Several press shops have asked us for one machine that unwinds steel coil and straightens the strip ahead of a press, because they haven't the floor for two. We'd build 120 a year. The coils are mild steel, yield up to 280 MPa. They weigh up to 2.5 t, measure up to 1200 mm outside, and have a nominal 508 mm bore that is really anything from 460 to 520. Strip is 100 to 450 mm wide and 0.8 to 2 mm thick, or up to 2.5 mm if it's no wider than 300. It has to feed at 12 m/min and start and stop by itself as the press eats into a slack loop on the floor. The loop has 3 m of clear floor, and people will step on whatever lies there.

With a coil on, it gets 2.5 m along the line and 2 m across while it runs, not counting the loop, and 2.8 m of headroom. Keep it under 2 t so a customer's own truck can place it. One operator loads it with an overhead crane and cuts the bands, and the coil mustn't spring open on him. If air or power fails, the feed has to stop and the coil mustn't run on. Same for the feed when the strip's tail comes through. There's 380 V three-phase at 50 Hz and air at 6 bar.

I want it built for 14,000 euros or less. We're a steel fabrication and machining shop. At this volume there's no money for press tools or moulds, and our deburring tumbler takes nothing over 300 mm long.

## Design

## What the coil and the strip ask for

- **Coil weight:** 2.5 t is 24.5 kN.
- **Coil inertia:** 2500/2 × (0.6² + 0.254²) = 531 kg m². At the planned 15 m/min a full coil turns at 0.42 rad/s.
- **Strip bending, worst case 2.5 × 300 mm:** the plastic moment is 280 × 300 × 2.5²/4 = 131 N m. With rolls 41 mm apart along the strip, one roll sees 4 × 131/0.041 = 12.8 kN.
- **Thin strip:** 0.8 mm yields at a radius of 210,000 × 0.8/(2 × 280) = 300 mm, so it needs closely spaced rolls.

## Four choices that set the layout

| Question | Chosen | Rejected, and why |
|---|---|---|
| Carrying the coil | Expanding mandrel on an overhung spindle | Roller cradle: a coil 100 wide and 1200 tall would topple |
| Turning the coil | Strip pulls it, a brake drags | Second gearmotor: reaching speed in 1 s takes only 531 × 0.42/0.6 ≈ 370 N of strip pull |
| Opening the mandrel | Screw and handwheel | Hydraulic cylinder: needs a power pack and a rotary joint, which the cost aim won't bear |
| Work rolls | Seven of 76 mm, 82 pitch | 54 mm at 60 pitch: load rises to 17.5 kN and the roll bends 0.87 mm. 114 mm at 120 pitch: 3 mm of depth bends 0.8 strip to only 1.5 times yield |

The pedestal stands behind the coil, and the straightening head sits on a cabinet beside it. All share one welded base. The base reaches 410 mm in front of the coil's middle, so the coil's weight falls inside it.

## A coil held from one end

The spindle runs in two taper roller bearings. Its most stressed plain section is the 115 mm relief behind the front bearing, bored 46 mm for the draw rod. There the moment is 24.5 kN × 0.387 m × 421/444 = 9.0 kN m, which gives 62 MPa. A notch factor of about 2.5 at the sharp corner where the relief begins makes that 155 MPa, reversed at every turn; this steel bears about 220 at that size. That leaves room for a rough landing from the crane in quenched and tempered 42CrMo4.

Four segments stand on links. A sleeve sliding 84 mm moves them from 435 to 534 mm diameter. The Tr36x6 screw turns a 200 N pull on a 400 mm wheel into 200 × 184/(16.5 × tan 9°) ≈ 14 kN at a friction of 0.1. Its lead angle of 3.3° is self-locking. The wheel clamps; it is not meant to lift. The crane holds the coil centred until the segments are tight.

Keepers clamp to two segments against the coil's sides. Stops keep them at least 4 mm clear of the hold-down arm's bolt heads at every bore.

## Cutting the bands, and stopping the coil

An arm presses a 250 mm wheel on the outer wrap before the bands are cut. Its 80 mm air cylinder pulls 2720 N on a lever of about 200 mm once the wheel is on the coil, or 544 N m. That is 640 N at the wheel, plus the arm's weight. A check valve keeps a raised arm up if air is lost.

Springs apply the brake and air eases it, so the brake is fully on once its air has gone. Two pads at 2.2 kN and 145 mm radius give about 250 N m at a friction of 0.4. A full coil then stops in 0.9 s, after 0.11 m of strip.

## Bending the strip flat

Four driven lower rolls and three idle upper ones work between two pinch pairs. At 12.8 kN a 76 mm roll bends 0.16 mm and its ends tilt 0.8 mrad, so the work rolls run in spherical roller bearings.

Entry and exit depth are set separately. An M20 screw of 2.5 pitch behind a 25:1 worm gives 0.1 mm per handwheel turn. The rolls go 3 mm past touching on 0.8 strip, about 3.2 times its yield curvature by elastic bending.

A 2.2 kW motor gives 14.7 N m. Through 25:1, a 23:21 chain and 78 % efficiency, that is about 260 N m at the rolls, or 6.8 kN of pull. The roll speed is 1430/25 × 23/21 = 62.6 rpm, or 15 m/min. The straightening pull is estimated at 3.5 kN for a heavier 3 × 300 strip and must be tested.

## Following the loop

The strip itself is the switch. It touches an insulated plate on the floor and the feed stops; a timer restarts it once the loop lifts. The sensing current runs out and back through the plate, so a broken wire also stops the feed. This costs less than a dancer arm and leaves nothing standing in the loop.

An inductive switch behind the exit pinch rolls sees the tail. A pressure switch stops the feed under 5 bar.

## Pieces, materials and processes

At 120 a year, cut plate and bar beat anything that needs a die.

| Pieces | Material | Process and what it asks |
|---|---|---|
| Base, pedestal walls, cabinet | S235 | Sawn tube and laser-cut plate, welded; head seat faced afterwards |
| Spindle tube | S355 | Turned; bearing seats bored in line after welding |
| Spindle; draw rod | 42CrMo4; C45 | Turned, key seats milled |
| Sleeve, hub | S355 | Turned; bored again once lugs are welded on |
| Links; their pins | C45; 42CrMo4 | Laser-cut and reamed; turned |
| Arm plates | S355 | Laser-cut |
| Head frames, top plate | S355 | Milled and bored |
| Work and pinch rolls | C45, drive roll 42CrMo4 | Turned, induction-hardened, ground, chromed |
| Gears | C45 | Hobbed, hardened |
| Expansion nut, worm wheels | CuSn12 bronze | Turned; wheels also hobbed |
| Brake disc, bearing caps | Cast iron | Sand-cast, turned |
| Guards, covers, control box | DC01 | Laser-cut, bent where needed, painted |
| Touch plate; its insulators and feet | 304; acetal | Laser-cut; turned |

Most cut plates are too long for the tumbler, so their open edges are broken 0.3 mm with a flap wheel before painting.

## Bought in

Motor, worm box, chain, bearings, seals, brake caliper, air cylinders, hand valves, handwheels, inverter, relays and fasteners are catalogue items.

## Order of assembly

1. Weld base, pedestal and cabinet; machine the seats; paint.
2. Build the head on a bench and bolt it to the deck.
3. Fit drive, air valves and arm.
4. Fit spindle, bearings and brake, then hub, sleeve, draw rod, links and segments.
5. Fit guards, loop sensor and control box.

## Check against the brief

The model doesn't yet have the changes called for below: its keepers lack the reaching pads, its hold-down arm and wheel are not yet slimmed to pass between them, the touch plate's cable still lies loose on the floor, and the brake's solenoid valve and the second pressure switch are missing.

- **Coil of 2.5 t, 1200 mm:** met; 62 MPa in the spindle, 155 of about 220 at its notch, and 165 mm between coil and cabinet cover.
- **Bore 460 to 520:** met; 435 to 534.
- **Width 100 to 450:** met for the strip's path, with roll faces of 560 and edge guides from 60 to 505. Missed for the keepers: coils under about 200 mm stand free between them, under the arm's wheel. The keepers need pads that reach in to such coils and come off for the widest, and the arm and its wheel must be slim enough to pass between them; both widths are to be worked out for a 100 mm coil at every bore.
- **Thickness and flatness:** the rolls take the range: the work rolls open to 0.8 + 5 = 5.8 mm, the pinch rolls to 0.8 + 4.5 = 5.3 mm, and 12.8 kN puts 48 MPa into the thinnest journals, about 120 at their fillets, where C45 bears about 200 reversed; flatness to be tested, thin strip first.
- **12 m/min:** met by calculation, 15.
- **Loop:** restart delay to be tested. The plate ends 1.8 m past the exit roller, inside the 3 m.
- **Stepped on:** met by calculation for the touch plate, missed for its cable. The plate's edge toward the machine lies 238 mm outside the nearest insulator. On the insulators alone, a 1000 N boot there would put 1000 × 238/(360 × 3²/6) ≈ 440 MPa into 3 mm of 304 and bend it. So the plate is 6 mm thick, and six acetal feet, screwed onto studs under it, carry its corners and long edges to the floor. The widest span is 310 mm, along the short edges. A boot midway, borne by a strip only as wide as its sole, 100 mm, puts 1000 × 310/4/(100 × 6²/6) ≈ 130 MPa into steel that yields at about 210. A boot on the arm itself puts at most about 77 MPa into its tube, beside the hole in its top; its screwed flange and the rubber cable that lies loose on the floor are to be tested. The cable must go inside the arm's tube, where nobody trips on it; the holes where it enters and leaves, its bends there and the tube's stress beside them are to be worked out.
- **Floor:** met; 2.19 m of 2.5 along and 1.77 m of 2 across with the mandrel fully open. The control box's door swings out further, with the machine stopped.
- **Headroom:** met; 2.48 m of 2.8 with the arm raised.
- **Under 2 t:** estimated at 1.55 t; to be weighed.
- **One operator, overhead crane:** not shown. The raised wheel stands 109 mm beside the hook's line, and the expansion wheel is behind the pedestal. The sling's way out of the bore, and how one man minds both crane and wheel, are to be worked out.
- **Bands cut:** to be tested on 2.5 mm strip.
- **Air or power lost, tail through:** lost power and the tail stop the feed. Missed for shop air: the non-return valve traps air at the pressure switch, so the feed runs until that has leaked to under 5 bar. The brake keeps only its set drag if power alone fails, or while the non-return valve traps air in the machine, so run-on is to be tested. A spring-return solenoid valve must vent the brake alone when power, shop air or an emergency stop cuts the feed, and a second pressure switch must watch the supply ahead of the non-return valve. Their places, hoses and wiring are to be worked out.
- **380 V, 6 bar:** met for air; π/4 × (80² − 20²) × 0.6 = 2.8 kN eases each brake pad against 2.2 kN of spring. Not shown for 380 V at 50 Hz; the ratings of motor, inverter and control supply must be settled for it.
- **14,000 euros:** not costed; pieces, bought items and hours must be priced at 120 a year before release. One motor, hand expansion, hand valves and cut plate serve it.
- **No press tools or moulds; tumbler:** met. The castings need only sand patterns, and long edges are dressed by hand.

Coil, keepers and strip turn in the open, so the line's fence must enclose them; whether each press shop has one is still to be asked. The emergency stops leave the arm's air on, because the arm must go on holding the coil.

design.py (build123d, millimetres) builds the pieces and their assembly, and ends with product, the parts list, where each made piece names the folder of its shop programs. Part 1 of 8:

FILE: design.py
"""Two-in-one coil uncoiler and straightener: 3 t coils, strip to 500 wide, 15 m/min.

Sizes and places are in the machine's own frame: x runs with the strip, y along the mandrel, away from the operator.
The origin is on the floor, under the mandrel and the strip's middle. FLOOR turns the whole a quarter about z.
"""

from math import acos, asin, atan2, cos, degrees, dist, hypot, pi, radians, sin, sqrt, tan

from build123d import *


FLOOR = Rot(0, 0, 90)  # as it stands, the mandrel points to +x and the strip runs to +y
TIGHT = 0.02  # interference of the seats of rolling bearings, bushes and keys
SLIP = 0.02  # play of a keyed hub on its shaft
PIN_SEAT = 4.98  # grips a dowel of 5
DOWEL_D, DOWEL_L = 8, 40  # locates the head's plates and its hood
DOWEL_SEAT, DOWEL_WAY = DOWEL_D - TIGHT, DOWEL_D + SLIP
GROUND_BAR = 19.95  # runs in a hole of 20
BACKLASH = 0.1
MOUTH = 1  # chamfer of the hubs' bores
EDGE_BREAK = 0.3  # open edges of cut sheet and plate are dressed with a flap wheel before painting; drawn square
QUENCH_R, KEY_EDGE = 0.5, 0.4  # inside corners of hardened gears, and the keys' chamfer that clears them

# ---- Coil and strip
AXIS_Z = 1025
COIL_BORE, COIL_D, STRIP_W, STRIP_T = 508, 1200, 240, 0.8
WRAP_SAG = 782  # the loose outer wrap hangs this far under the axis

# ---- Base
TUBE, TUBE_WALL, TUBE_R, CAP_T, FOOT_T = 90, 5, 7, 5, 15
BASE_TOP = FOOT_T + TUBE
BASE_FRONT, BASE_REAR = -410, 850
BEAM_X = (-155, 805, 1330)
MIDDLE_X = 370
WALL_Y = 372  # half the cabinet's width, and the pedestal's front
RAIL_Y = (BASE_FRONT + TUBE / 2, WALL_Y + TUBE / 2 - 12, BASE_REAR - TUBE / 2)
FOOT_W, FOOT_L, ANCHOR_D, ANCHOR_Y, MIDDLE_PAD_Y = 115, 165, 18, -95, -212
GUSSET_X, GUSSET_Y, GUSSET_T = 318, 508, 10

WALL_T, SHELL_T, SHELL_R, COVER_T = 8, 6, 10, 2
PED_X0, PED_X1, PED_H = -193, 920, 1135
PED_W = BASE_REAR - WALL_Y
PED_AXIS, PED_TOP = AXIS_Z - BASE_TOP, BASE_TOP + PED_H
BULKHEAD_X, TIE_BAR_D, TIE_BAR_Y, LIFTING_Y = (270, 700), 10, PED_W / 2 - 30, 90
PED_COVER_H, PED_SPARE_HOLES = 800, [(-100, 130), (72, 85)]
PED_COVER_HOLES = [(PED_W / 2 + y, z) for y in (-212, 0, 212) for z in (28, 400, 772) if (y, z) != (0, 400)]
HOSE_PORT = (860, 955)  # x and height of the hoses' way from cabinet to pedestal
HOSE_OUTLET = (480, 390)  # where they leave its top
HATCH, HATCH_W, HATCH_H = (632, 910), 560, 370  # in the rear wall, over the hand holes
HAND_HOLES, HAND_HOLE_H = [(530, 280), (805, 140)], 300  # x and width, either side of the second bulkhead
HATCH_HOLES = [(x, z) for x in (-262, 0, 262) for z in (-168, 168)]
REAR_STOP = (340, 420)  # the second emergency stop, on the top above the expansion wheel
PEDESTAL = Pos(0, WALL_Y, BASE_TOP)

# ---- Spindle, brake and expansion drive, along y
HOUSING_Y0, HOUSING_Y1, HOUSING_D, HOUSING_BORE, CAP_CIRCLE = 362, 856, 220, 160, 200
FRONT_BEARING_Y, REAR_BEARING_Y, TAPER_B = 368, 812, 38
FRONT_BEARING, REAR_BEARING = (120, 180), (110, 170)  # ISO 355, 32024 and 32022: bore, outside
FRONT_SEAL, REAR_SEAL, SEAL_B = (140, 170), (100, 130), 12  # DIN 3760: shaft, outside
CAP_FLANGE, CAP_SPIGOT, REAR_CAP_D, REAR_CAP_H = 16, 4, 180, 30
LOCKNUT_Y, TAB_T, TAB_W, TAB_R = REAR_BEARING_Y + TAPER_B, 1.75, 14, 50.5  # KM22 on its MB22 washer
NIPPLE_R, GREASE_NOTCH, GREASE_PIPE_L = CAP_CIRCLE / 2, (82, 10, 2), 80  # the notch in the front cap: inner radius, width, depth
SPINDLE_D, ROD_D, DRAW_D, DRAW_PITCH = 120, 45, 36, 6
BRAKE_HUB_Y, DISC_Y, DISC_T, DISC_D, PAD_R, PAD_GAP = 890, 905, 12, 340, 145, 0.5
LINING_D, LINING_T, CALIPER_FOOT_Y, CALIPER_BORE, CALIPER_STEM = 48, 7.5, BASE_REAR + 12, 80, 20
CALIPER_FLOOR, CALIPER_PISTON, CALIPER_ROOF = 19, (22, 28), 33  # from the disc's middle
DISC_BORE, DISC_HUB_D = 90, 150
NUT_HOUSING_Y, SPINDLE_END, NUT_COLLAR_Y, NUT_END = 940, 962, 992, 1045
THRUST_BORE, THRUST_D, THRUST_B = 55, 78, 16  # 51111
NUT_D, NUT_HOUSING_D, HOUSING_LOCK_Y, HOUSING_NIPPLE_Y, ROD_STOP_T = 65, 112, 952, 970, 8
DISH_D, DISH_RIM, DISH_T, DISH_Y = 400, 32, 7, 1075  # the expansion wheel; its rim leaves a hand 100 to the brake guard
# Threads: diameter, pitch, from, to
LOCKNUT_THREAD, HOUSING_THREAD = (110, 2, LOCKNUT_Y + 1, 871), (85, 2, NUT_HOUSING_Y + 3, SPINDLE_END)
CALIPER_BOLTS, CALIPER_PORT, BRAKE_HOSE_HOLE = [(x, z) for x in (195, 255) for z in (-42, 42)], (215, 34, 940), (215, -130)
BRAKE_GUARD_X, BRAKE_GUARD_W, BRAKE_GUARD_H, BRAKE_POST = 70, 520, 380, 100
BRAKE_GUARD_HOLES = [(BRAKE_GUARD_X + x, z) for x in (-230, 230) for z in (-160, 160)]
REGULATOR_AT, REGULATOR_NECK, REGULATOR_SIDE, REGULATOR_PORT = (215, -325), 30, 40, -25  # sets the brake's drag
MANDREL = Pos(0, 0, AXIS_Z)

# ---- Mandrel
SEGMENTS, SEGMENT_ANGLE, SEGMENT_ARC = 4, 32, 38
SEGMENT_T, SEGMENT_Y0, SEGMENT_Y1, RIB_Y0, RIB_Y1 = 12, -320, 300, -232, 280
SEGMENT_R = COIL_BORE / 2
COLLAPSE, EXPAND = 53, 31  # travel of the sleeve: 435 over the segments' edges to 534, for bores of 450 to 530
SLEEVE_D, SLEEVE_Y0, SLEEVE_Y1, SLEEVE_KEY_PLAY = 180, -320, -70, 0.1
GREASE_Y, GREASE_W, GREASE_D = -150, 6, 124  # groove in the sleeve's bore
HUB_Y0, HUB_Y1 = 45, 185
SPINDLE_FILLET, HUB_MOUTH = 1.6, 2.5  # the hub's chamfer clears the fillet, so that its face bears on the spindle's shoulder
END_PLATE_D, END_PLATE_T, END_CIRCLE, END_SCREW_ANGLE = 222, 15, 158, 10
ROD_NOSE_D, END_BOSS_D, END_BOSS_L = 36, 70, 18  # the draw rod is keyed in a boss behind the end plate
LUG_W, LUG_H, RIB_H, LINK_PIN_D = 35, 50, 55, 20
PIN_R, LINK_RISE, LINK_W, LINK_T, LINK_PLAY = 118, 90, 36, 12, 0.2
LINK_L = hypot(LINK_RISE, LINK_RISE)
STATIONS = {"front": (-297, 1), "middle": (-90, 1), "rear": (135, -1)}  # y of the inner pin, and the way its links lean
KEEPER_W, KEEPER_T, KEEPER_FOOT, KEEPER_APEX, KEEPER_BEND = 20, 10, (214, 100), 745, 12
KEEPER_BAR_R, KEEPER_BAR_T, KEEPER_GAP, KEEPER_SCREW_L = 260, 25, 2, 50
KEEPER_BAR_W, KEEPER_HOOK_W = 40, 25  # both are flush with the frame toward the coil
KEEPER_SCREW_Y = (KEEPER_BAR_W - KEEPER_W) / 2
# The keepers stop 4 clear of the arm's bolt heads at any bore from 450 to 530
KEEPER_STOP_SIDE, KEEPER_STOP_L, KEEPER_STOP_ANGLE, KEEPER_STOP_Y = 10, 20, 17, (-82, 93)

# ---- Hold-down arm
PIVOT_X, PIVOT_Z, ARM_SHAFT_D = 803, 1722, 70
ARM_L, ARM_ANGLE, ARM_SWING, ARM_T, ARM_GAP = 850, 132, 70, 10, 90
ARM_ROOT_R, ARM_TIP_R, ARM_BACK, ARM_BELLY = 95, 42, -176, -32
ARM_SPACERS = [(228, -85), (580, -101)]
WHEEL_D, WHEEL_W = 250, 75
ARM_HUB_D, ARM_WAIST_D, ARM_FLANGE, ARM_CIRCLE, ARM_CLAMP_ANGLE = 160, 105, 15, 132, 105
POST_Y0, POST_Y1, POST_W, POST_T, POST_SHELF_T = 525, 830, 194, 20, 25
FLANGE_BOLTS, PILLOW_BOLTS, PILLOW_H, PILLOW_Y = 152, 210, 79.4, 775  # UCF214
FLANGE_T, PILLOW_FOOT_T, INSERT_Z, INSERT_SCREW = 22, 27, 31, (45, 0, 33)
LEVER_L, LEVER_ANGLE, LEVER_Y, LEVER_T, LEVER_SCREW = 210, 96, 660, 20, 20
FORK_L, FORK_SIDE, FORK_NOSE, FORK_GAP, FORK_ROOT, FORK_CORNER, FORK_NECK = 105, 44, 24, LEVER_T + 0.4, 32, 8.5, (40, 10)
RAM_ANGLE, RAM_STROKE, RAM_EYE = 52, 250, 36
RAM_FRONT = RAM_EYE + 128 + RAM_STROKE
RAM_SHOULDER = RAM_FRONT + 46 + RAM_STROKE
RAM_L = RAM_SHOULDER + 10 + FORK_L
RAM_PORTS = [(47, 0, RAM_EYE + 19), (47, 0, RAM_FRONT - 19)]
PIVOT = Pos(PIVOT_X, 0, PIVOT_Z)

# ---- Cabinet
CAB_X, CAB_L, SHOULDER_H = 767, 608, 950
DECK_T, DECK_U0, DECK_U1 = 22, 2, 486
CAB_COVER_HOLES = [(y, z) for y in (-342, 0, 342) for z in (18, 460, 934) if (y, z) != (0, 460)]
VALVE_X, VALVE_Z, VALVE_BOLTS, VALVE_ANGLES = 105, (880, 730, 580), 62, (235, 235, 145)
VALVE_MIDDLE = (min(VALVE_ANGLES) + max(VALVE_ANGLES)) / 2
AIR_X, AIR_Z, AIR_OUT = 90, 235, 33
AIR_HOLES = [(AIR_X + x, AIR_Z + 55) for x in (15, 45)]
VALVE_DEPTH, VALVE_PORTS = 56, {"P": (-22, 0), "A": (0, -22), "B": (0, 22), "R": (22, 0)}
VALVE_STEM, VALVE_SQUARE = WALL_T + 22, 18  # where the lever sits, and the length of its square
VALVE_WAY_R, AIR_WAY, VALVE_VENT = 16, 6, 3  # the ways under the valve's disc
GROMMET, GROMMET_D = (434, 157), 40
SENSOR_HOLE, STOP_HOLE, HOSE_BAR_X, HOSE_BAR_D, SHELF_EDGE, SHELF_TIES = (-300, 50), (-200, 130), 898, 16, -110, (-140, -60)
PROBE_HOLE, PROBE_TIES = (0, 985), [(-320, 625), (-320, 885)]  # the strip switch's lead, on the back wall
DUMP_AT, DUMP_PLUG, DUMP_DEPTH = (-290, 345), 20, 50  # the air's lockable dump valve, in the back wall
TEE_SIDE, TEE_H, TEE_BRANCH, AIR_SWITCH_L = 20, 36, 20, 60  # the pressure switch, on a tee in the dump valve's outlet
CABINET = Pos(CAB_X, 0, BASE_TOP)

# ---- Levelling head: u along the strip, y across, w square to the deck
HEAD_X, HEAD_Z, HEAD_TILT, HEAD_L = 890, 1262, 10, 520
HEAD = Pos(HEAD_X, 0, HEAD_Z) * Rot(0, HEAD_TILT, 0)
HEAD_ENDS = (HEAD, HEAD * Pos(HEAD_L, 0, 0) * Rot(0, 0, 180))  # entry and exit are alike, turned about the middle
MID_U = HEAD_L / 2
FRAME_IN, FRAME_T, FRAME_H = 295, 40, 216
FRAME_OUT, FRAME_Y = FRAME_IN + FRAME_T, FRAME_IN + FRAME_T / 2
TOP_T, TOP_HALF, TOP_NOTCH, EYE_BOLT_U = 25, 380, (44, 44, 7), 195
TOP_W = FRAME_H + TOP_T
ROLL_D, ROLL_HALF, ROLL_PITCH, JOURNAL_D, ROLL_END_D = 76, 280, 82, 30, 28
NEEDLE_D, NEEDLE_B, NEEDLE_Y, NEEDLE_LIP = 47, 30, FRAME_IN + 0.5, 40  # NA6906 C3 on the pinch rolls
NEEDLE_SEAT, JOURNAL_SEAT, JOURNAL_END = NEEDLE_D - TIGHT / 2, JOURNAL_D + TIGHT / 2, FRAME_OUT - 6  # K7 and k6
# The work rolls bend, so they run in sealed spherical roller bearings: bore, outside, width, shoulder, lip
LOWER_BEARING, UPPER_BEARING, SPHERICAL_Y, END_FLOAT = (35, 72, 28, 42, 64), (25, 52, 23, 31, 46), FRAME_IN + 1, 0.2
LOWER_W = 77
UPPER_W = LOWER_W + ROLL_D + STRIP_T
LOWER_U = [MID_U + (k - 2.5) * ROLL_PITCH for k in range(6)]
UPPER_U = [MID_U + k * ROLL_PITCH for k in (-1, 0, 1)]
PINCH_U, DRIVEN = LOWER_U[0], 3
BOX_SIDE, PINCH_DROP, PINCH_LIFT = 66, 0.5, 4.5
PINCH_FLOOR = UPPER_W - BOX_SIDE / 2 - PINCH_DROP
BOX_TOP_W, EAR, EAR_W, EAR_PLAY = FRAME_H - PINCH_LIFT, 8, 34, 0.1
PINCH_BOLTS, TOWER_CIRCLE, TOWER_H, TOWER_BORE, TOWER_FLANGE, TOWER_ROOF = 56.5, 63, 85, 34, 10, 18
SPRING_D, SPRING_WIRE, SPRING_COILS, SPRING_FREE, SPRING_L = 32, 6, 7, 87, 75
SPRING_PLATE_T, PRESSURE_SCREW_L = 8, 40  # the screw's head stops on its locknut before the spring is overloaded
PINCH_PORTS = [(-10, -38.5, 10), (10, -38.5, 49)]
HOSE_TIES = [(PINCH_U + u, y) for u in (-12, 12) for y in (-110, 70)]  # on the top plate
FRAME_TIE = (PINCH_U + 1, 45)  # on the front frame
WINDOW_HALF, WINDOW_FLOOR, WINDOW_R, BLOCK_W0, BLOCK_W1 = 146, 117, 9, 121, 208
BLOCK_TIE_D, BLOCK_TIES = 20, [(u, 190) for u in (-ROLL_PITCH / 2, ROLL_PITCH / 2)]
TIE_L, TIE_H, TIE_SCREWS, TIE_BOLT = 80, 35, (15, 64), (60, 230)
TIE_PLUG = (2, TIE_BOLT[1], TIE_H / 2)  # M16 in each tie's outer face, for a puller that shifts the head on the deck; a bolt shuts it
ARCH_W, ARCH_H = 360, 20  # under each tie: scale slides or is raked out along the deck
FRAME_DOWEL, DECK_DOWEL, HOOD_DOWEL = (40, 13), (60, 198), (18, 40)  # u and w, u and y, u and y
DOWEL_SLOT = (14, DOWEL_D + 0.05)  # the deck's exit dowel stands in a slot that points at the entry dowel
TOP_SCREWS_U = (11, 101, HEAD_L - 101, HEAD_L - 11)
WORM_U, WORM_W, WORM_MODULE, WORM_PITCH_D, WHEEL_TEETH = 175, 280, 2, 32, 25  # the worm gears
WORM_L, WORM_HUB_D, WORM_BORE, WORM_BUSH_D, WORM_PIN_Z, WHEEL_FACE = 30, 26, 20, 24, 18.5, 14
WORM_TIP_D = WORM_PITCH_D + 2 * WORM_MODULE
WORM_CHAMFER = (WORM_TIP_D - WORM_HUB_D) / 2
WORM_CENTRES = (WORM_PITCH_D + WORM_MODULE * WHEEL_TEETH) / 2
JACK_U, JACK_PIN_W, JACK_PITCH, JACK_DOWN, JACK_UP = WORM_U - WORM_CENTRES, 175, 2.5, 3, 5
JACK_PIN_D, JACK_PIN_GROUND, PIN_SLOT, EYE_D, EYE_T, JACK_NECK, JACK_THRUST_SEAT = 16, 15.96, 17, 28, 20, 22, 35.5
EYE_ROOM, EYE_CORNER, EYE_FLOOR = 36, 6, JACK_PIN_W - 19
FRONT_EYE_GAP, REAR_EYE_GAP = EYE_T + 0.2, EYE_T + 2  # the front jacks locate the upper rolls, and the rear block floats on its pins
JACK_HALF, JACK_ROOM, JACK_CAP_H, JACK_ROOM_U, JACK_ROOM_H, JACK_ROOM_R = 45, 29, 45, (-30, 64), 20, 9
WORM_BUSH_L, WORM_BUSH_FLANGE, WORM_THRUST_D, WORM_THRUST_T = 16, 2, 35, 4  # AXK2035 between two AS washers
WORM_HALF = JACK_ROOM - WORM_BUSH_FLANGE - WORM_THRUST_T - 0.2
JACK_BOLTS = [(u, y) for u in (-20, 20) for y in (-37, 37)]
JACK_DOWELS, JACK_DOWEL_L = [(0, y) for _, y in JACK_BOLTS[:2]], 80  # they set housing and cap on the top plate
WHEEL_HUB_D = 36  # runs in the housing's floor
HANDWHEEL_Y, HANDWHEEL_D, HANDWHEEL_PIN, HANDLE_L, HANDLE_ANGLE = -532, 125, 22, 85, 100
WORM_TURNS = (35, 0)  # how the entry and the exit handwheel stand
# Behind the window, at each jack, a scale on the frame and a vernier on the roll block read the depth to 0.1, one turn of its handwheel
SCALE_U, SCALE_W, SCALE_GAP, SCALE_H, SCALE_T, SCALE_LIFT = 135, 148, 1.6, 34, 2, 0.8
SCALE_L, SCALE_TICKS, SCALE_PITCH, SCALE_HOLES = 42, 31, 1, [(33, w) for w in (-10, 10)]
VERNIER_L, VERNIER_TICKS, VERNIER_PITCH, VERNIER_HOLES = 19, 11, 1.9, [(13, w) for w in (-10, 10)]
TICK_L, TICK_DEPTH, TICK_ANGLE = (4, 6), 0.2, 60  # every fifth tick is long
MODULE, ROLL_TEETH, IDLER_TEETH, GEAR_Y, GEAR_B, GEAR_WASHER_T = 3, 24, 17, 338, 28, 4
PINCH_MODULE, PINCH_TEETH, PINCH_ADDENDUM, PINCH_HUB, GEAR_HUB_D = 4, 19, 1.2, 8, 45
STUD_D, IDLER_CUP_D, IDLER_CUP_B = 25, 32, 24  # HK2524-2RS, greased for life
IDLER_BORE, STUD_JOURNAL, IDLER_WASHER_T = IDLER_CUP_D - TIGHT, STUD_D - SLIP / 2, GEAR_Y - FRAME_OUT  # N6 and h6
IDLER_FLOAT = 0.6  # end play of each idler between its washers
IDLER_W = LOWER_W - sqrt((MODULE * (ROLL_TEETH + IDLER_TEETH) / 2) ** 2 - (ROLL_PITCH / 2) ** 2)
IDLER_U = [u + ROLL_PITCH / 2 for u in LOWER_U[:-1]]
ROLLER_D, ROLLER_HALF, ROLLER_W, ROLLER_REACH = 90, 260, 68, (150, 70)
BRACKET_T, BRACKET_FOOT_T, BRACKET_W0, BRACKET_W1, BRACKET_BOLTS = 12, 10, 44, 160, (62, 142)
BRACKET_BOLT_Y = FRAME_IN + 28
GUIDE_U, GUIDE_W, GUIDE_BARS, GUIDE_D = -55, 66, (-23, 23), 30
EDGE_BORE, GUIDE_L, GUIDE_TOE, GUIDE_STOP_L = 16, 70, 42.5, 30  # the toe of each block reaches in under the strip
GUIDE_Y = STRIP_W / 2 + GUIDE_D / 2 + 0.5
# The strip switch stands on the exit tie and looks up at the strip that leaves the pinch rolls
PROBE_U, PROBE_D, PROBE_L, PROBE_GAP, PROBE_NUT = -12, 18, 80, 7, 4
PROBE_PLATE_W, PROBE_PLATE_T, PROBE_SCREWS = 46, 4, [(10, y) for y in (-14, 14)]

# ---- Head covers
COVER_POST, POST_CORE = 75, 6.8
COVER_Y = FRAME_OUT + COVER_POST + COVER_T
SIGHT_U, SIGHT_W, SIGHT_L, SIGHT_H, PANE_T = 250, 122, 286, 96, 3
PANE_HOLES = [(SIGHT_U, SIGHT_W + w) for w in (-78, 78)]
FRONT_POSTS = [(38, 30), (75, 47), (HEAD_L - 75, 47), (HEAD_L - 38, 30)]
REAR_POSTS = [(38, 24), (102, 122), (HEAD_L - 102, 122), (HEAD_L - 38, 24)]
HOOD_LINE = [(HEAD_L, TOP_W), (HEAD_L, 420), (110, 420), (0, 388), (0, TOP_W)]
LATCH_U, LATCH_HOLES, CATCH_HOLE = (57, HEAD_L - 57), [(-11, -46), (11, -46)], 20
LATCH_PIVOT, BAIL_EYE, BAIL_L, BAIL_W, BAIL_D, LATCH_SWING, BAIL_SWING = (-14, 6), (-30, 5), 40, 17, 3, 115, 170
GRIP_W, GRIP_L, CLINCH_D = 345, 110, 5.4
HOOD_LUG_T, HOOD_LIFT = 4, 140

# ---- Drive: IEC 100 B14 motor, worm box 090, chain 16B
DRIVE_X, SHELF_TOP, SHELF_T, REDUCER_Y = 1250, 578, 12, 258
REDUCER_H, REDUCER_CENTRES, REDUCER_FLANGE, REDUCER_RATIO = 103, 90, 130, 25
REDUCER_FOOT_T, REDUCER_FLANGE_T, MOTOR_CIRCLE = 13, 12, 130
REDUCER_FEET = [(x, y) for x in (-70, 70) for y in (-50, 50)]
DRIVE_Z = SHELF_TOP + REDUCER_H
CHAIN_P, CHAIN_ROLLER, CHAIN_LINKS, CHAIN_Y, LOWER_TEETH, UPPER_TEETH = 25.4, 15.88, 70, 405, 23, 21
CHAIN_INSIDE, CHAIN_PLATE_T, CHAIN_PLATE_H, CHAIN_PIN_D, CHAIN_PIN_L = 17.02, 3.5, 21, 8.28, 36
DRIVE_SHAFT_D, SPROCKET_T, SPROCKET_HUB, SPROCKET_ENDS, DRIVE_GEAR_HUB = 35, 16, 65, (-17, 43), 55  # the hub's ends, from the chain's middle
# ISO 606 teeth: roller seat, flank, seating angle, the tips' height over the pitch circle, and the side relief's width and height
SEAT_R, FLANK_R, SEAT_ANGLE, TOOTH_TOP, SIDE_RELIEF = 8.1, 60, 130, 6, (3.3, 12.5)
SHIMS, SHIM_T = 2, 1  # behind the drive sprocket; more or fewer bring it in line with the roll sprocket
SPRAY_HOLE_D, CHAIN_SPRAY_HOLE = 8, (200, -90)  # a spray tube reaches gears and chain with the guards on
# From the drive shaft, along the line of centres and across it toward the slack strand:
CHAIN_GUARD_ENDS, CHAIN_GUARD_W, CHAIN_POST, CHAIN_GUARD_HOLES = (-116, 716), 228, 90, [(150, -30), (440, -30)]
SHOE_D, SHOE_BORE, SHOE_L, SLIDE_L, SLIDE_W, SLIDE_T, TAKE_UP, SLIDE_BOLTS = 50, 12.5, 43, 175, 40, 10, 70, (55, 85)  # the bolts: from the shoe
REDUCER = Pos(DRIVE_X, REDUCER_Y, DRIVE_Z)

# ---- Control box: x along the cabinet, -y outward, z up from its bottom
CASE_X, CASE_Z, CASE_L, CASE_DEPTH, CASE_T = 930, 575, 435, 213, 1.5
CASE_BACK_H, CASE_FRONT_H, DOOR_H, DOOR_DEPTH, DOOR_GAP, DOOR_FRAME_T = 445, 400, 363, 13, 4, 3
CASE_MOUTH, LOCK_GRIP = CASE_DEPTH - DOOR_DEPTH - DOOR_GAP, DOOR_DEPTH + DOOR_GAP + DOOR_FRAME_T
DESK_LINE = [(-1, CASE_BACK_H), (-CASE_DEPTH, CASE_FRONT_H), (-CASE_DEPTH, DOOR_H + 2)]
DESK_TILT = degrees(atan2(CASE_BACK_H - CASE_FRONT_H, CASE_DEPTH - 1))
DESK = Pos(0, -1, CASE_BACK_H) * Rot(DESK_TILT, 0, 0)
DESK_HOLES = [(CASE_L / 2 + (k - 1.5) * 98, y) for y in (-88, -165) for k in range(4)]
DESK_PLATE_T, DESK_PLATE_EDGE, BUTTON_TRAVEL, CONTACT_L, CONTACT_Z = 0.8, 5, 4, 40, -38
JAMB_W, LINTEL_Z, DOOR_SEAL_W, DOOR_SEAL_T = 16, (353, 400), 9, 6  # frame and seal behind the door
CASE_BOLTS = [(x, z) for x in (40, CASE_L - 40) for z in (45, 345)]
FAN_Y, FAN_Z, FAN_BOLTS, FAN_BORE, FAN_T, FAN_HUB_D = -125, 325, 71.5, 76, 25, 32
GLANDS = [(75, -55, 20), (150, -55, 16), (205, -55, 16), (400, -50, 16)]  # x, y, thread
MAINS_D, SENSOR_CABLE_D, MOTOR_CABLE_D, STOP_CABLE_D, GLAND_H = 12.5, 6, 9.5, 6.5, 25
BACK_GLANDS, BACK_GLAND_D, SWITCH_CABLE_D = [(208, 20), (240, 20)], 12, 5  # into the cabinet, for pressure switch and strip switch
LOCK, LOCK_CAM_T = (175, 30), 3
EARTH_STUDS = [(-100, 22), (-100, 268)]  # the lower one also takes the shop's second earth wire
FRAME_STUD, BACK_WINDOW_D = (42, 16), 22  # the frame's earth stud stands on the cabinet, in a hole of the box's back
DOOR_EARTH, DOOR_STUD, EARTH_BAR, EARTH_BAR_L = (-174, 180), (CASE_L - 60, 110), (50, 190), 110
EARTH_WAYS, EARTH_PITCH, M5_NUT, RING_T, EARTH_WASHER_T = 8, 10, 4.7, 0.8, 0.6
FLOOR_TIES, WALL_TIE, TIE_MOUNT_H = [(x, -140) for x in (150, 245, 340)], (-146, 90), 6
EARTH_TIES = [(-165, 110), (-100, 110)]
DESK_TIES = [(x, (DESK_HOLES[0][1] + DESK_HOLES[-1][1]) / 2) for x, _ in DESK_HOLES[1:3]]
HINGE_X, HINGE_Y, HINGE_Z = CASE_L + 5, -CASE_MOUTH - 0.5, (70, 290)
PANEL_Y = -CASE_T - 12  # face of the mounting plate; what it carries
DIN_X, DIN_L, DIN_Z = 290, 190, (88, 257)
STRIP_WAYS, WAY_PITCH = 11, 5.2  # 1 and 2: touch plate; 3 and 4: pressure switch; 5 to 7: strip switch; 8 to 11: the rear emergency stop's two channels
# Units on the rails: rail, x, width, height, depth
RAIL_UNITS = {"Power supply": (1, 220, 40, 90, 104), "Contactor": (1, 280, 45, 78, 92), "Breaker": (1, 340, 54, 82, 76),
              "Terminal strip": (0, 230, STRIP_WAYS * WAY_PITCH, 48, 48), "Safety relay": (0, 280, 22.5, 90, 100),
              "Relay": (0, 320, 27, 78, 70), "Run relay": (0, 342, 15.8, 78, 80), "Timer": (0, 360, 18, 90, 68)}
DUCT_W, DUCT_H, DUCT_WALL, DUCT_PITCH, DUCT_SLOT = 25, 60, 1.2, 20, 11
TOP_DUCT, LOW_DUCT, RISER_X = (220, 343, 300), (270, 170, 200), 180  # the two level ducts: x, z, length
RISER = (RISER_X, (TOP_DUCT[1] + LOW_DUCT[1]) / 2, 140)
TOP_GAPS, LOW_GAPS = [(RISER_X, -1), (240, 1)], [(RISER_X, 1)]  # x and wall at which fingers are broken out for the thick bundles
POWER_LAYER, CONTROL_LAYER = 30, 45  # how far from the plate the wires lie
INVERTER_X, INVERTER_Z, INVERTER_W, INVERTER_H, INVERTER_DEPTH, SINK_DEPTH = 110, 190, 90, 148, 138, 42
INVERTER_HOLES = [(x, z) for x in (-36, 36) for z in (-82, 82)]
ISOLATOR = (-140, 235)  # on the side toward the loop
CASE = Pos(CASE_X, -WALL_Y, CASE_Z)

# ---- Air fittings, ISO 228 threads: diameter, pitch
G1_8, G1_4, G3_8 = (9.73, 0.907), (13.16, 1.337), (16.66, 1.337)
HOSE_D, FITTING_L, ELBOW_H, ELBOW_L, FITTING_THREAD = 8, 20, 16, 24, 7

# ---- Loop sensor
SENSOR_Y, SENSOR_SKEW, SENSOR_L, SENSOR_Z = -210, 9, 1900, 35
SENSOR_POSTS, SENSOR_TUBE = (1640, 1850), (60, 30, 3, 4)  # the tube: width, height, wall, corner
SENSOR_HALF, SENSOR_BOLTS, SENSOR_FLANGE_W, SENSOR_PAD_T = SENSOR_TUBE[1] / 2, [(-50, 5), (50, 5)], 128, 10
TOUCH_X, TOUCH_L, TOUCH_W, TOUCH_T, TOUCH_TOP = 3040, 580, 360, 6, 63
TOUCH_FOOT_D, TOUCH_FEET = 40, [(x, y) for x in (-265, 0, 265) for y in (-155, 155)]  # they carry the plate's edges when it is stepped on
TOUCH_STUDS, PLATE_STUD_L, INSULATOR_STEM = [(-170, -85), (-170, -45)], 50, 14  # all welded under the plate
SENSOR_EYE, SENSOR_TIE = 1055, 1290  # along the arm: a hole in its top, and the cable's tie
SENSOR_ROOT = Pos(BEAM_X[2] + TUBE / 2 + SENSOR_PAD_T, SENSOR_Y, SENSOR_Z)
SENSOR = SENSOR_ROOT * Pos(WALL_T, 0, 0) * Rot(0, 0, SENSOR_SKEW)

CUT = Mode.SUBTRACT
RIGHT, LEFT, BACK, FRONT, UP, DOWN = (1, 0, 0), (-1, 0, 0), (0, 1, 0), (0, -1, 0), (0, 0, 1), (0, 0, -1)
SIDES = (-1, 1)


# ==== Geometry and features that many pieces share


def polar(r, angle):
    return r * cos(radians(angle)), r * sin(radians(angle))


def level(angle):
    """The way along x or y at this angle."""
    return *(round(c) for c in polar(1, angle)), 0


def circle_of(d, count, start=0):
    return [polar(d / 2, start + 360 * k / count) for k in range(count)]


def square_of(side):
    return [(a * side / 2, b * side / 2) for a in SIDES for b in SIDES]


def point(frame, x=0, y=0, z=0):
    return tuple((frame * Pos(x, y, z)).position)


def heading(frame, way=UP):
    return tuple(Vector(point(frame, *way)) - frame.position)


def stood(place):
    """A point or direction of the machine, as it stands on the floor."""
    return tuple(round(c, 6) for c in point(FLOOR, *place))


def facing(way, x=0, y=0, z=0):
    """A place whose z axis points along way."""
    return Location(Plane((x, y, z), x_dir=BACK if way[0] else RIGHT, z_dir=way))


def swung(angle):
    """A turn about y, anticlockwise as the operator sees it."""
    return Rot(0, -angle, 0)


def at_y(y):
    """Sketch plane with x and z as its axes; it extrudes toward the operator."""
    return Plane.XZ.offset(-y)


def contour(*corners, mode=Mode.ADD):
    """Sketches a closed outline; a corner's third value is its radius."""
    runs = []
    for before, here, after in zip(corners[-1:] + corners[:-1], corners, corners[1:] + corners[:1]):
        p = Vector(here[:2])
        if len(here) == 2:
            runs.append([p])
            continue
        a, b = (Vector(before[:2]) - p).normalized(), (Vector(after[:2]) - p).normalized()
        half, r = acos(a.dot(b)) / 2, here[2]
        runs.append([p + a * r / tan(half), p + (a + b).normalized() * (r / sin(half) - r), p + b * r / tan(half)])
    edges = []
    for run, following in zip(runs, runs[1:] + runs[:1]):
        if len(run) == 3:
            edges.append(Edge.make_three_point_arc(*run))
        if (run[-1] - following[0]).length > 1e-6:
            edges.append(Edge.make_line(run[-1], following[0]))
    add(Face(Wire(edges)), mode=mode)


def sheet_faces(line, t, radius):
    """The two faces of bent sheet that lies to the left of line. radius, or a corner's third value, is the inner one."""
    ways = [(Vector(b[:2]) - Vector(a[:2])).normalized() for a, b in zip(line, line[1:])]
    near, far = [], []
    for p, a, b in zip(line, ways[:1] + ways, ways + ways[-1:]):
        q = Vector(p[:2]) + Vector(-a.Y - b.Y, a.X + b.X) * t / (1 + a.dot(b))
        turn, r = a.cross(b).Z, p[2] if len(p) == 3 else radius
        straight = abs(turn) < 1e-9
        near.append(p[:2] if straight else (*p[:2], r + t * (turn > 0)))
        far.append((q.X, q.Y) if straight else (q.X, q.Y, r + t * (turn < 0)))
    return near, far


def folded(line, t, radius):
    """Sketches the section of a bent sheet."""
    near, far = sheet_faces(line, t, radius)
    contour(*near, *far[::-1])


def block(x0, x1, y0, y1, z0, z1, mode=Mode.ADD):
    with Locations(((x0 + x1) / 2, (y0 + y1) / 2, (z0 + z1) / 2)):
        Box(abs(x1 - x0), abs(y1 - y0), abs(z1 - z0), mode=mode)


def bosses(d, places, way, length, mode=Mode.ADD):
    with Locations(*[facing(way, *p) for p in places]):
        Cylinder(d / 2, length, align=(Align.CENTER, Align.CENTER, Align.MIN), mode=mode)


def drill(d, places, way, depth):
    bosses(d, places, way, depth, CUT)


def pierce(d, places):
    """Round holes in a sketch."""
    with Locations(*places):
        Circle(d / 2, mode=CUT)


def window(x, y, width, height, radius):
    with Locations((x, y)):
        RectangleRounded(width, height, radius, mode=CUT)


def turned(*profile, mode=Mode.ADD):
    """Revolves a profile of (diameter, z) corners about z."""
    with BuildSketch(Plane.XZ, mode=Mode.PRIVATE) as section:
        contour(*[(c[0] / 2, *c[1:]) for c in profile])
    revolve(section.sketch, Axis.Z, mode=mode)


def stepped(start, *steps, bore=0, lead=1, mouth=0, root=0, mode=Mode.ADD):
    """A shaft along z from start; each step is a diameter and the z where it ends.

    lead: chamfer of ends and shoulders; mouth: that of the bore; root: radius under high shoulders. A step of less than 0.2 is a short cone.
    """
    def corner(d, z, neighbour, way):
        if lead and d - neighbour > 2 * lead:
            return [(d - 2 * lead, z), (d, z + way * lead)][::way]
        if 0 < d - neighbour < 0.2:
            return [(d, z + way)]
        return [(d, z, root) if root and neighbour - d > 8 * root else (d, z)]

    profile, z = [], start
    sizes = [0, *[d for d, _ in steps], 0]
    for before, (d, end), after in zip(sizes, steps, sizes[2:]):
        profile += corner(d, z, before, 1) + corner(d, end, after, -1)
        z = end
    turned(*profile, (bore + 2 * mouth, z), (bore, z - mouth), (bore, start + mouth), (bore + 2 * mouth, start), mode=mode)


def hexagon(flats, z0, z1, mode=Mode.ADD):
    with BuildSketch(Plane.XY.offset(z0), mode=Mode.PRIVATE) as section:
        RegularPolygon(flats / 2, 6, major_radius=False)
    extrude(section.sketch, z1 - z0, mode=mode)


def hex_head(flats, z0, z1):
    """A chamfered hexagon, as a piece's first feature."""
    hexagon(flats, z0, z1)
    edge = 0.08 * flats
    turned((0, z0), (0.98 * flats, z0), (1.18 * flats, z0 + edge), (1.18 * flats, z1 - edge), (0.98 * flats, z1), (0, z1), mode=Mode.INTERSECT)


def tray(width, height, depth, t):
    """A sheet on z = 0 with four flanges bent up to depth, relieved at the corners."""
    for plane, across, along, short in ((Plane.XZ, width, height, 0), (Plane.YZ, height, width, t + 0.25)):
        with BuildSketch(plane, mode=Mode.PRIVATE) as section:
            folded([(-across / 2, depth), (-across / 2, 0), (across / 2, 0), (across / 2, depth)], t, t)
        extrude(section.sketch, along / 2 - 2.5 * t, both=True)
        with BuildSketch(plane, mode=Mode.PRIVATE) as flanges:
            with Locations(*[(s * (across - t) / 2, (depth + 2.5 * t) / 2) for s in SIDES]):
                Rectangle(t, depth - 2.5 * t)
        extrude(flanges.sketch, along / 2 - short, both=True)


# DIN 6885, by shaft: width, height, depth in the shaft, depth in the hub
KEYS = {28: (8, 7, 4, 3.3), 35: (10, 8, 5, 3.3), 36: (10, 8, 5, 3.3), 65: (18, 11, 7, 4.4), 70: (20, 12, 7.5, 4.9), 90: (25, 14, 9, 5.4), 120: (32, 18, 11, 7.4)}


def key_top(d):
    _, height, depth, _ = KEYS[d]
    return d / 2 - depth + height


def key_seat(d, z, length):
    width, height, depth, _ = KEYS[d]
    with BuildSketch(Plane.YZ.offset(d / 2 - depth), mode=Mode.PRIVATE) as seat:
        with Locations((0, z)):
            SlotOverall(length, width - TIGHT, rotation=90)  # P9
    extrude(seat.sketch, height, mode=CUT)


def keyway(d, z0, z1, play=0, hardened=False):
    width, _, _, depth = KEYS[d]
    half, top, radius = (width + play) / 2, d / 2 + depth, [QUENCH_R] * hardened
    with BuildSketch(Plane.XY.offset(z0), mode=Mode.PRIVATE) as way:
        contour((0, -half), (top, -half, *radius), (top, half, *radius), (0, half))
    extrude(way.sketch, z1 - z0, mode=CUT)


def wheel_bore(d, start=0, end=GEAR_B):
    """Through a gear or sprocket, chamfered at both ends."""
    turned((0, start), (d + 2 * MOUTH, start), (d, start + MOUTH), (d, end - MOUTH), (d + 2 * MOUTH, end), (0, end), mode=CUT)


def gear_face(module, teeth, backlash, addendum=1):
    """Involute teeth of 20 degrees, one of them on +x."""
    pitch = module * teeth / 2
    base, root, tip = pitch * cos(radians(20)), pitch - 1.25 * module, pitch + addendum * module

    def half_angle(r):
        pressure = acos(min(base / r, 1))
        return degrees((pi * module / 2 - backlash) / (2 * pitch) + tan(radians(20)) - radians(20) - tan(pressure) + pressure)

    radii = [base + (tip - base) * f for f in (0, 0.1, 0.3, 0.6, 1)]
    edges, step, foot, blend = [], 360 / teeth, half_angle(base), 0.75 * (base - root)
    aside = degrees(asin(blend / (root + blend)))

    def fillet_at(a, s):
        """From the flank's foot to the root."""
        centre = Vector(polar(root + blend, a + s * (foot + aside)))
        return [centre + polar(blend, a + s * (foot - turn)) for turn in (90, 135, 180 - aside)]

    for k in range(teeth):
        a = k * step
        rising, falling = ([Vector(polar(r, a + s * half_angle(r))) for r in radii] for s in SIDES)
        before, after = (fillet_at(a, s) for s in SIDES)
        edges += [
            Edge.make_three_point_arc(*before[::-1]),
            Edge.make_line(before[0], rising[0]),
            Edge.make_spline(rising),
            Edge.make_three_point_arc(rising[-1], polar(tip, a), falling[-1]),
            Edge.make_spline(falling[::-1]),
            Edge.make_line(falling[0], after[0]),
            Edge.make_three_point_arc(*after),
            Edge.make_three_point_arc(after[-1], polar(root, a + step / 2), fillet_at(a + step, -1)[-1]),
        ]
    return Face(Wire(edges))


def meshing(angle, centre, teeth, other_centre, other_teeth):
    """The angle at which a gear meshes with one that stands at angle."""
    line = degrees(atan2(other_centre[1] - centre[1], other_centre[0] - centre[0]))
    return line + 180 - (180 - (line - angle) * teeth) / other_teeth


def pitch_radius(teeth):
    return CHAIN_P / 2 / sin(pi / teeth)


def apex(a, ra, b, rb):
    """The point at ra from a and rb from b, to the left of the way from a to b."""
    span = b - a
    along = (ra ** 2 - rb ** 2 + span.length ** 2) / (2 * span.length)
    return a + (span * along + Vector(-span.Y, span.X) * sqrt(ra ** 2 - along ** 2)) / span.length


def both_ends(u, y):
    """A place near the head's entry, and its twin near the exit."""
    return [(u, y), (HEAD_L - u, -y)]


def deck_z(x):
    return HEAD_Z - (x - HEAD_X) * tan(radians(HEAD_TILT))


ARM = PIVOT * swung(ARM_ANGLE)
LEVER_PIN = point(PIVOT * swung(LEVER_ANGLE), LEVER_L, LEVER_Y)
RAM = Pos(LEVER_PIN) * swung(RAM_ANGLE) * Pos(-RAM_L, 0, 0)  # at the rear pin, x along the rod
DRIVEN_X, _, DRIVEN_Z = point(HEAD, LOWER_U[DRIVEN], 0, LOWER_W)
CHAIN_CENTRES = dist((DRIVEN_X, DRIVEN_Z), (DRIVE_X, DRIVE_Z))
CHAIN_ANGLE = degrees(atan2(DRIVEN_Z - DRIVE_Z, DRIVEN_X - DRIVE_X))
CHAIN_LINE = Pos(DRIVE_X, 0, DRIVE_Z) * swung(CHAIN_ANGLE)  # x along the line of centres, z toward the slack strand
SCALE_ENDS = [facing(FRONT, u, -FRAME_OUT, SCALE_W) * Rot(0, 0, a) for u, a in ((SCALE_U, 0), (HEAD_L - SCALE_U, 180))]  # in the head, x toward its middle
SCALES = [end * Rot(0, 0, 180) * Pos(SCALE_GAP / 2, 0) for end in SCALE_ENDS]
VERNIERS = [Pos(0, 0, -SCALE_PITCH / 2) * end * Pos(SCALE_GAP / 2, 0) for end in SCALE_ENDS]


# ==== Standard parts

SPANNER = {4: 7, 5: 8, 6: 10, 8: 13, 10: 16, 12: 18, 16: 24, 20: 30, 36: 55}


def make_cap_screw(d, length):
    """ISO 4762."""
    head, socket = {4: (7, 3), 5: (8.5, 4), 6: (10, 5), 8: (13, 6), 10: (16, 8), 12: (18, 10), 16: (24, 14)}[d]
    with BuildPart() as screw:
        turned((0, -length), (d - 1, -length), (d, 0.5 - length), (d, 0), (head, 0), (head, 0.9 * d), (head - 0.2 * d, d), (0, d))
        hexagon(socket, 0.45 * d, d, CUT)
    return screw.part


def make_button_screw(d, length):
    """ISO 7380."""
    head, socket = {4: (7.6, 2.5), 5: (9.5, 3), 6: (10.5, 4), 8: (14, 5)}[d]
    with BuildPart() as screw:
        turned((0, -length), (d, -length), (d, 0), (head, 0), (head, 0.08 * d), (0.72 * head, 0.46 * d, 0.5 * d), (0.78 * d, 0.55 * d), (0, 0.55 * d))
        hexagon(socket, 0.2 * d, d, CUT)
    return screw.part


def make_flanged_screw():
    """ISO 7380-2, M6 x 10."""
    with BuildPart() as screw:
        add(make_button_screw(6, 10))
        bosses(13.6, [(0, 0, 0)], UP, 1)
    return screw.part


def make_bolt(d, length):
    """ISO 4017."""
    with BuildPart() as bolt:
        hex_head(SPANNER[d], 0, {8: 5.3, 10: 6.4, 12: 7.5, 16: 10, 20: 12.5}[d])
        turned((0, -length), (d - 1.2, -length), (d, 0.6 - length), (d, 0), (0, 0))
    return bolt.part


def make_set_screw(d, length):
    """ISO 4026."""
    with BuildPart() as screw:
        stepped(-length, (d, 0), lead=0.6)
        hexagon(d / 2, -d / 2, 0, CUT)
    return screw.part


def make_nut(d, height, flats=None, collar=0):
    """ISO 4032 and 4035; with a collar, ISO 7040."""
    flats = flats or SPANNER[d]
    with BuildPart() as nut:
        hex_head(flats, 0, height)
        if collar:
            turned((0, height), (0.94 * flats, height), (0.8 * flats, height + collar), (0, height + collar))
        drill(d, [(0, 0, 0)], UP, height + collar)
    return nut.part


def make_ring(bore, outside, width):
    """A washer, bush, seal or bearing ring, standing on z = 0."""
    with BuildPart() as ring:
        with BuildSketch():
            Circle(outside / 2)
            Circle(bore / 2, mode=CUT)
        extrude(amount=width)
    return ring.part


def make_clinch_nut():
    """M4."""
    with BuildPart() as nut:
        stepped(-0.9, (CLINCH_D, 0), (7.9, 2), bore=4, lead=0)
    return nut.part


def make_grease_nipple():
    """DIN 71412 A, M8."""
    with BuildPart() as nipple:
        hex_head(9, 0, 3)
        turned((2, -5.5), (8, -5.5), (8, 3), (4.5, 4.5), (4.5, 6), (6.5, 7.5), (4, 10), (2, 10))
    return nipple.part


def make_grease_pipe():
    """Extension for a nipple, M8 male and female."""
    with BuildPart() as pipe:
        hex_head(11, 0, GREASE_PIPE_L)
        bosses(8, [(0, 0, 0)], DOWN, 8)
        drill(8, [(0, 0, GREASE_PIPE_L)], DOWN, 9)
        drill(3, [(0, 0, -8)], UP, GREASE_PIPE_L)
    return pipe.part


def make_dowel(d, length):
    with BuildPart() as dowel:
        stepped(0, (d, length), lead=d / 10)
    return dowel.part


def make_key(d, length):
    """DIN 6885 A, as it lies in a shaft of diameter d along z."""
    width, height, depth, _ = KEYS[d]
    with BuildPart() as key:
        with BuildSketch(Plane.YZ.offset(d / 2 - depth)):
            SlotOverall(length, width, rotation=90)
        extrude(amount=height)
        chamfer(key.faces().sort_by(Axis.X)[-1].edges(), KEY_EDGE)
    return key.part


def make_standoff(length):
    """Hexagon spacer, M8 male and female."""
    with BuildPart() as post:
        hex_head(13, 0, length)
        bosses(8, [(0, 0, 0)], DOWN, 12)
        drill(8, [(0, 0, length)], DOWN, 16)
    return post.part


def make_taper_cone(bore, outside):
    """Inner ring and rollers of a taper roller bearing; its large end is at z = 0."""
    with BuildPart() as cone:
        turned((bore, 2), (bore + 4, 0), (bore + 26, 0), (bore + 26, 9), (outside - 10, 9), (outside - 26, TAPER_B), (bore, TAPER_B))
    return cone.part


def make_taper_cup(outside):
    with BuildPart() as cup:
        turned((outside - 9.9, 9), (outside, 9), (outside, TAPER_B), (outside - 25.9, TAPER_B))
    return cup.part


def make_spherical_inner(bore, outside, width, shoulder, lip):
    """Inner ring and rollers of a sealed spherical roller bearing."""
    with BuildPart() as ring:
        stepped(0, (shoulder, 3), (lip - 0.05, width - 3), (shoulder, width), bore=bore, lead=0, mouth=MOUTH)
    return ring.part


def make_spherical_outer(bore, outside, width, shoulder, lip):
    """Outer ring and seals."""
    side = [(lip, 2.95), (shoulder + 1, 2.95), (shoulder + 1, 0.5), (lip, 0.5), (lip, 0), (outside - 2, 0), (outside, 1)]
    with BuildPart() as ring:
        turned(*side, *[(d, width - z) for d, z in side[::-1]])
    return ring.part


# ==== Base


def make_base_tube(length):
    with BuildPart() as tube:
        with BuildSketch(Plane.XZ):
            RectangleRounded(TUBE, TUBE, TUBE_R)
            RectangleRounded(TUBE - 2 * TUBE_WALL, TUBE - 2 * TUBE_WALL, TUBE_R - TUBE_WALL, mode=CUT)
        extrude(amount=length / 2, both=True)
        drill(6, [(0, 0, -TUBE / 2)], UP, TUBE_WALL)  # weld vent
    return tube.part


def make_base_beam():
    return make_base_tube(BASE_REAR - BASE_FRONT - 2 * CAP_T)


def make_exit_beam():
    with BuildPart() as beam:
        add(make_base_beam())
        y = SENSOR_Y - (BASE_FRONT + BASE_REAR) / 2
        drill(9, [(TUBE / 2, y + aside, SENSOR_Z + z - FOOT_T - TUBE / 2) for aside, z in SENSOR_BOLTS], LEFT, TUBE_WALL)  # for the screws' tips
    return beam.part


def make_base_rail():
    return make_base_tube(BEAM_X[1] - BEAM_X[0] - TUBE)


def make_short_rail():
    return make_base_tube(BEAM_X[2] - BEAM_X[1] - TUBE)


def make_middle_beam():
    return make_base_tube(RAIL_Y[1] - RAIL_Y[0] - TUBE)

def make_tube_cap():
    with BuildPart() as cap:
        with BuildSketch():
            RectangleRounded(TUBE, TUBE, TUBE_R)
        extrude(amount=CAP_T)
    return cap.part


def make_foot_plate():
    """Its origin is under the crossing of the tubes; the anchor hole stands out toward -y."""
    with BuildPart() as foot:
        with BuildSketch():
            with Locations((0, (TUBE - FOOT_L) / 2 - 3)):
                RectangleRounded(FOOT_W, FOOT_L, 6)
            pierce(ANCHOR_D, [(0, ANCHOR_Y)])
        extrude(amount=FOOT_T)
    return foot.part


def make_base_pad():
    with BuildPart() as pad:
        with BuildSketch():
            RectangleRounded(100, 100, 6)
        extrude(amount=FOOT_T)
    return pad.part


def make_base_gusset():
    with BuildPart() as gusset:
        with BuildSketch():
            contour((0, 0), (0, -GUSSET_Y), (GUSSET_X, 0))
        extrude(amount=GUSSET_T)
    return gusset.part


# ==== Pedestal and arm post

PED_LINE = [(PED_X1, 0), (PED_X1, PED_H), (PED_X0, PED_H), (PED_X0, 0)]


def make_pedestal_front():
    with BuildPart() as wall:
        with BuildSketch():
            contour(*sheet_faces(PED_LINE, SHELL_T, SHELL_R)[0])
            pierce(HOUSING_D + 0.4, [(0, PED_AXIS)])
            pierce(GROMMET_D + 10, [HOSE_PORT])
            pierce(14, PED_SPARE_HOLES)
        extrude(amount=WALL_T)
    return wall.part


def make_pedestal_rear():
    with BuildPart() as wall:
        with BuildSketch():
            contour(*sheet_faces(PED_LINE, SHELL_T, SHELL_R)[0])
            with Locations((0, PED_AXIS)):
                pierce(HOUSING_D + 0.4, [(0, 0)])
                pierce(8, CALIPER_BOLTS + BRAKE_GUARD_HOLES)
                pierce(GROMMET_D, [BRAKE_HOSE_HOLE])
                pierce(REGULATOR_NECK + 0.5, [REGULATOR_AT])
            for x, width in HAND_HOLES:
                window(x, HATCH[1], width, HAND_HOLE_H, 30)
            with Locations(HATCH):
                pierce(6, HATCH_HOLES)
        extrude(amount=WALL_T)
    return wall.part


def make_pedestal_shell():
    with BuildPart() as shell:
        with BuildSketch(at_y(PED_W - WALL_T)):
            folded(PED_LINE, SHELL_T, SHELL_R)
        extrude(amount=PED_W - 2 * WALL_T)
        with BuildSketch(Plane.YZ.offset(PED_X0)):
            with Locations((PED_W / 2, PED_COVER_H / 2)):
                RectangleRounded(370, PED_COVER_H - 120, 30)
            with Locations(*PED_COVER_HOLES):
                Circle(3)
        extrude(amount=SHELL_T, mode=CUT)
        drill(GROMMET_D, [(*HOSE_OUTLET, PED_H)], DOWN, SHELL_T)
        drill(22.5, [(*REAR_STOP, PED_H)], DOWN, SHELL_T)
    return shell.part


def make_bulkhead():
    width, height = PED_W - 2 * WALL_T, PED_H - SHELL_T
    with BuildPart() as plate:
        with BuildSketch():
            contour((-width / 2, 0), (width / 2, 0), (width / 2, height), (-width / 2, height))
            window(0, 480, 300, 760, 60)
            pierce(GROMMET_D, [(0, HOSE_PORT[1])])
        extrude(amount=SHELL_T)
    return plate.part


def make_bulkhead_bar():
    """The hoses are tied to it."""
    with BuildPart() as bar:
        stepped(BULKHEAD_X[0] + SHELL_T, (TIE_BAR_D, BULKHEAD_X[1]), lead=0)
    return bar.part


def make_pedestal_cover():
    with BuildPart() as cover:
        with BuildSketch():
            with Locations((PED_W / 2, PED_COVER_H / 2)):
                RectangleRounded(PED_W - 4, PED_COVER_H - 8, 4)
            pierce(7, PED_COVER_HOLES)
        extrude(amount=COVER_T)
    return cover.part


def make_pedestal_hatch():
    with BuildPart() as hatch:
        with BuildSketch():
            RectangleRounded(HATCH_W, HATCH_H, 4)
            pierce(7, HATCH_HOLES)
        extrude(amount=COVER_T)
    return hatch.part


def make_lifting_lug():
    """Stands over a bulkhead"""
    with BuildPart() as lug:
        with BuildSketch():
            contour((-70, 0), (70, 0), (30, 90, 35), (-30, 90, 35))
            pierce(40, [(0, 45)])
        extrude(amount=7.5, both=True)
    return lug.part


CUP_SEATS = (FRONT_BEARING[1] - 2 * TIGHT, REAR_BEARING[1] - 2 * TIGHT)  # P7
CAP_HOLES = circle_of(CAP_CIRCLE, 6, 30)


def make_spindle_tube():
    """Seats for 32024 and 32022, bored in line after welding."""
    (front_d, rear_d), front, rear = CUP_SEATS, FRONT_BEARING_Y + TAPER_B, REAR_BEARING_Y
    with BuildPart() as tube:
        turned((front_d + 2, HOUSING_Y0), (HOUSING_D, HOUSING_Y0), (HOUSING_D, HOUSING_Y1), (rear_d + 2, HOUSING_Y1), (rear_d, HOUSING_Y1 - 2),
               (rear_d, rear), (HOUSING_BORE, rear), (HOUSING_BORE, front), (front_d, front), (front_d, HOUSING_Y0 + 2))
        for z, way in ((HOUSING_Y0, UP), (HOUSING_Y1, DOWN)):
            drill(8, [(x, y, z) for x, y in CAP_HOLES], way, 20)
    return tube.part


POST_AXIS = PIVOT_Z - PED_TOP
POST_SHELF = POST_AXIS - PILLOW_H - POST_SHELF_T


def make_post_front():
    with BuildPart() as plate:
        with BuildSketch():
            top = POST_AXIS + POST_W / 2
            contour((-POST_W / 2, 0), (POST_W / 2, 0), (POST_W / 2, top, 4), (-POST_W / 2, top, 4))
            with Locations((0, POST_AXIS)):
                pierce(90, [(0, 0)])
                pierce(16, square_of(FLANGE_BOLTS))
        extrude(amount=POST_T)
    return plate.part


def make_post_side():
    length = POST_Y1 - POST_Y0 - POST_T
    with BuildPart() as plate:
        with BuildSketch():
            contour((0, 0), (length, 0), (length, POST_SHELF), (80, POST_SHELF, 10), (80, POST_AXIS + 20), (0, POST_AXIS + 90))
            pierce(60, [(length / 2, POST_SHELF - 110)])  # sling hole
        extrude(amount=10)
    return plate.part


def make_post_back():
    with BuildPart() as plate:
        block(10 - POST_W / 2, POST_W / 2 - 10, 0, POST_SHELF, 0, 10)
    return plate.part
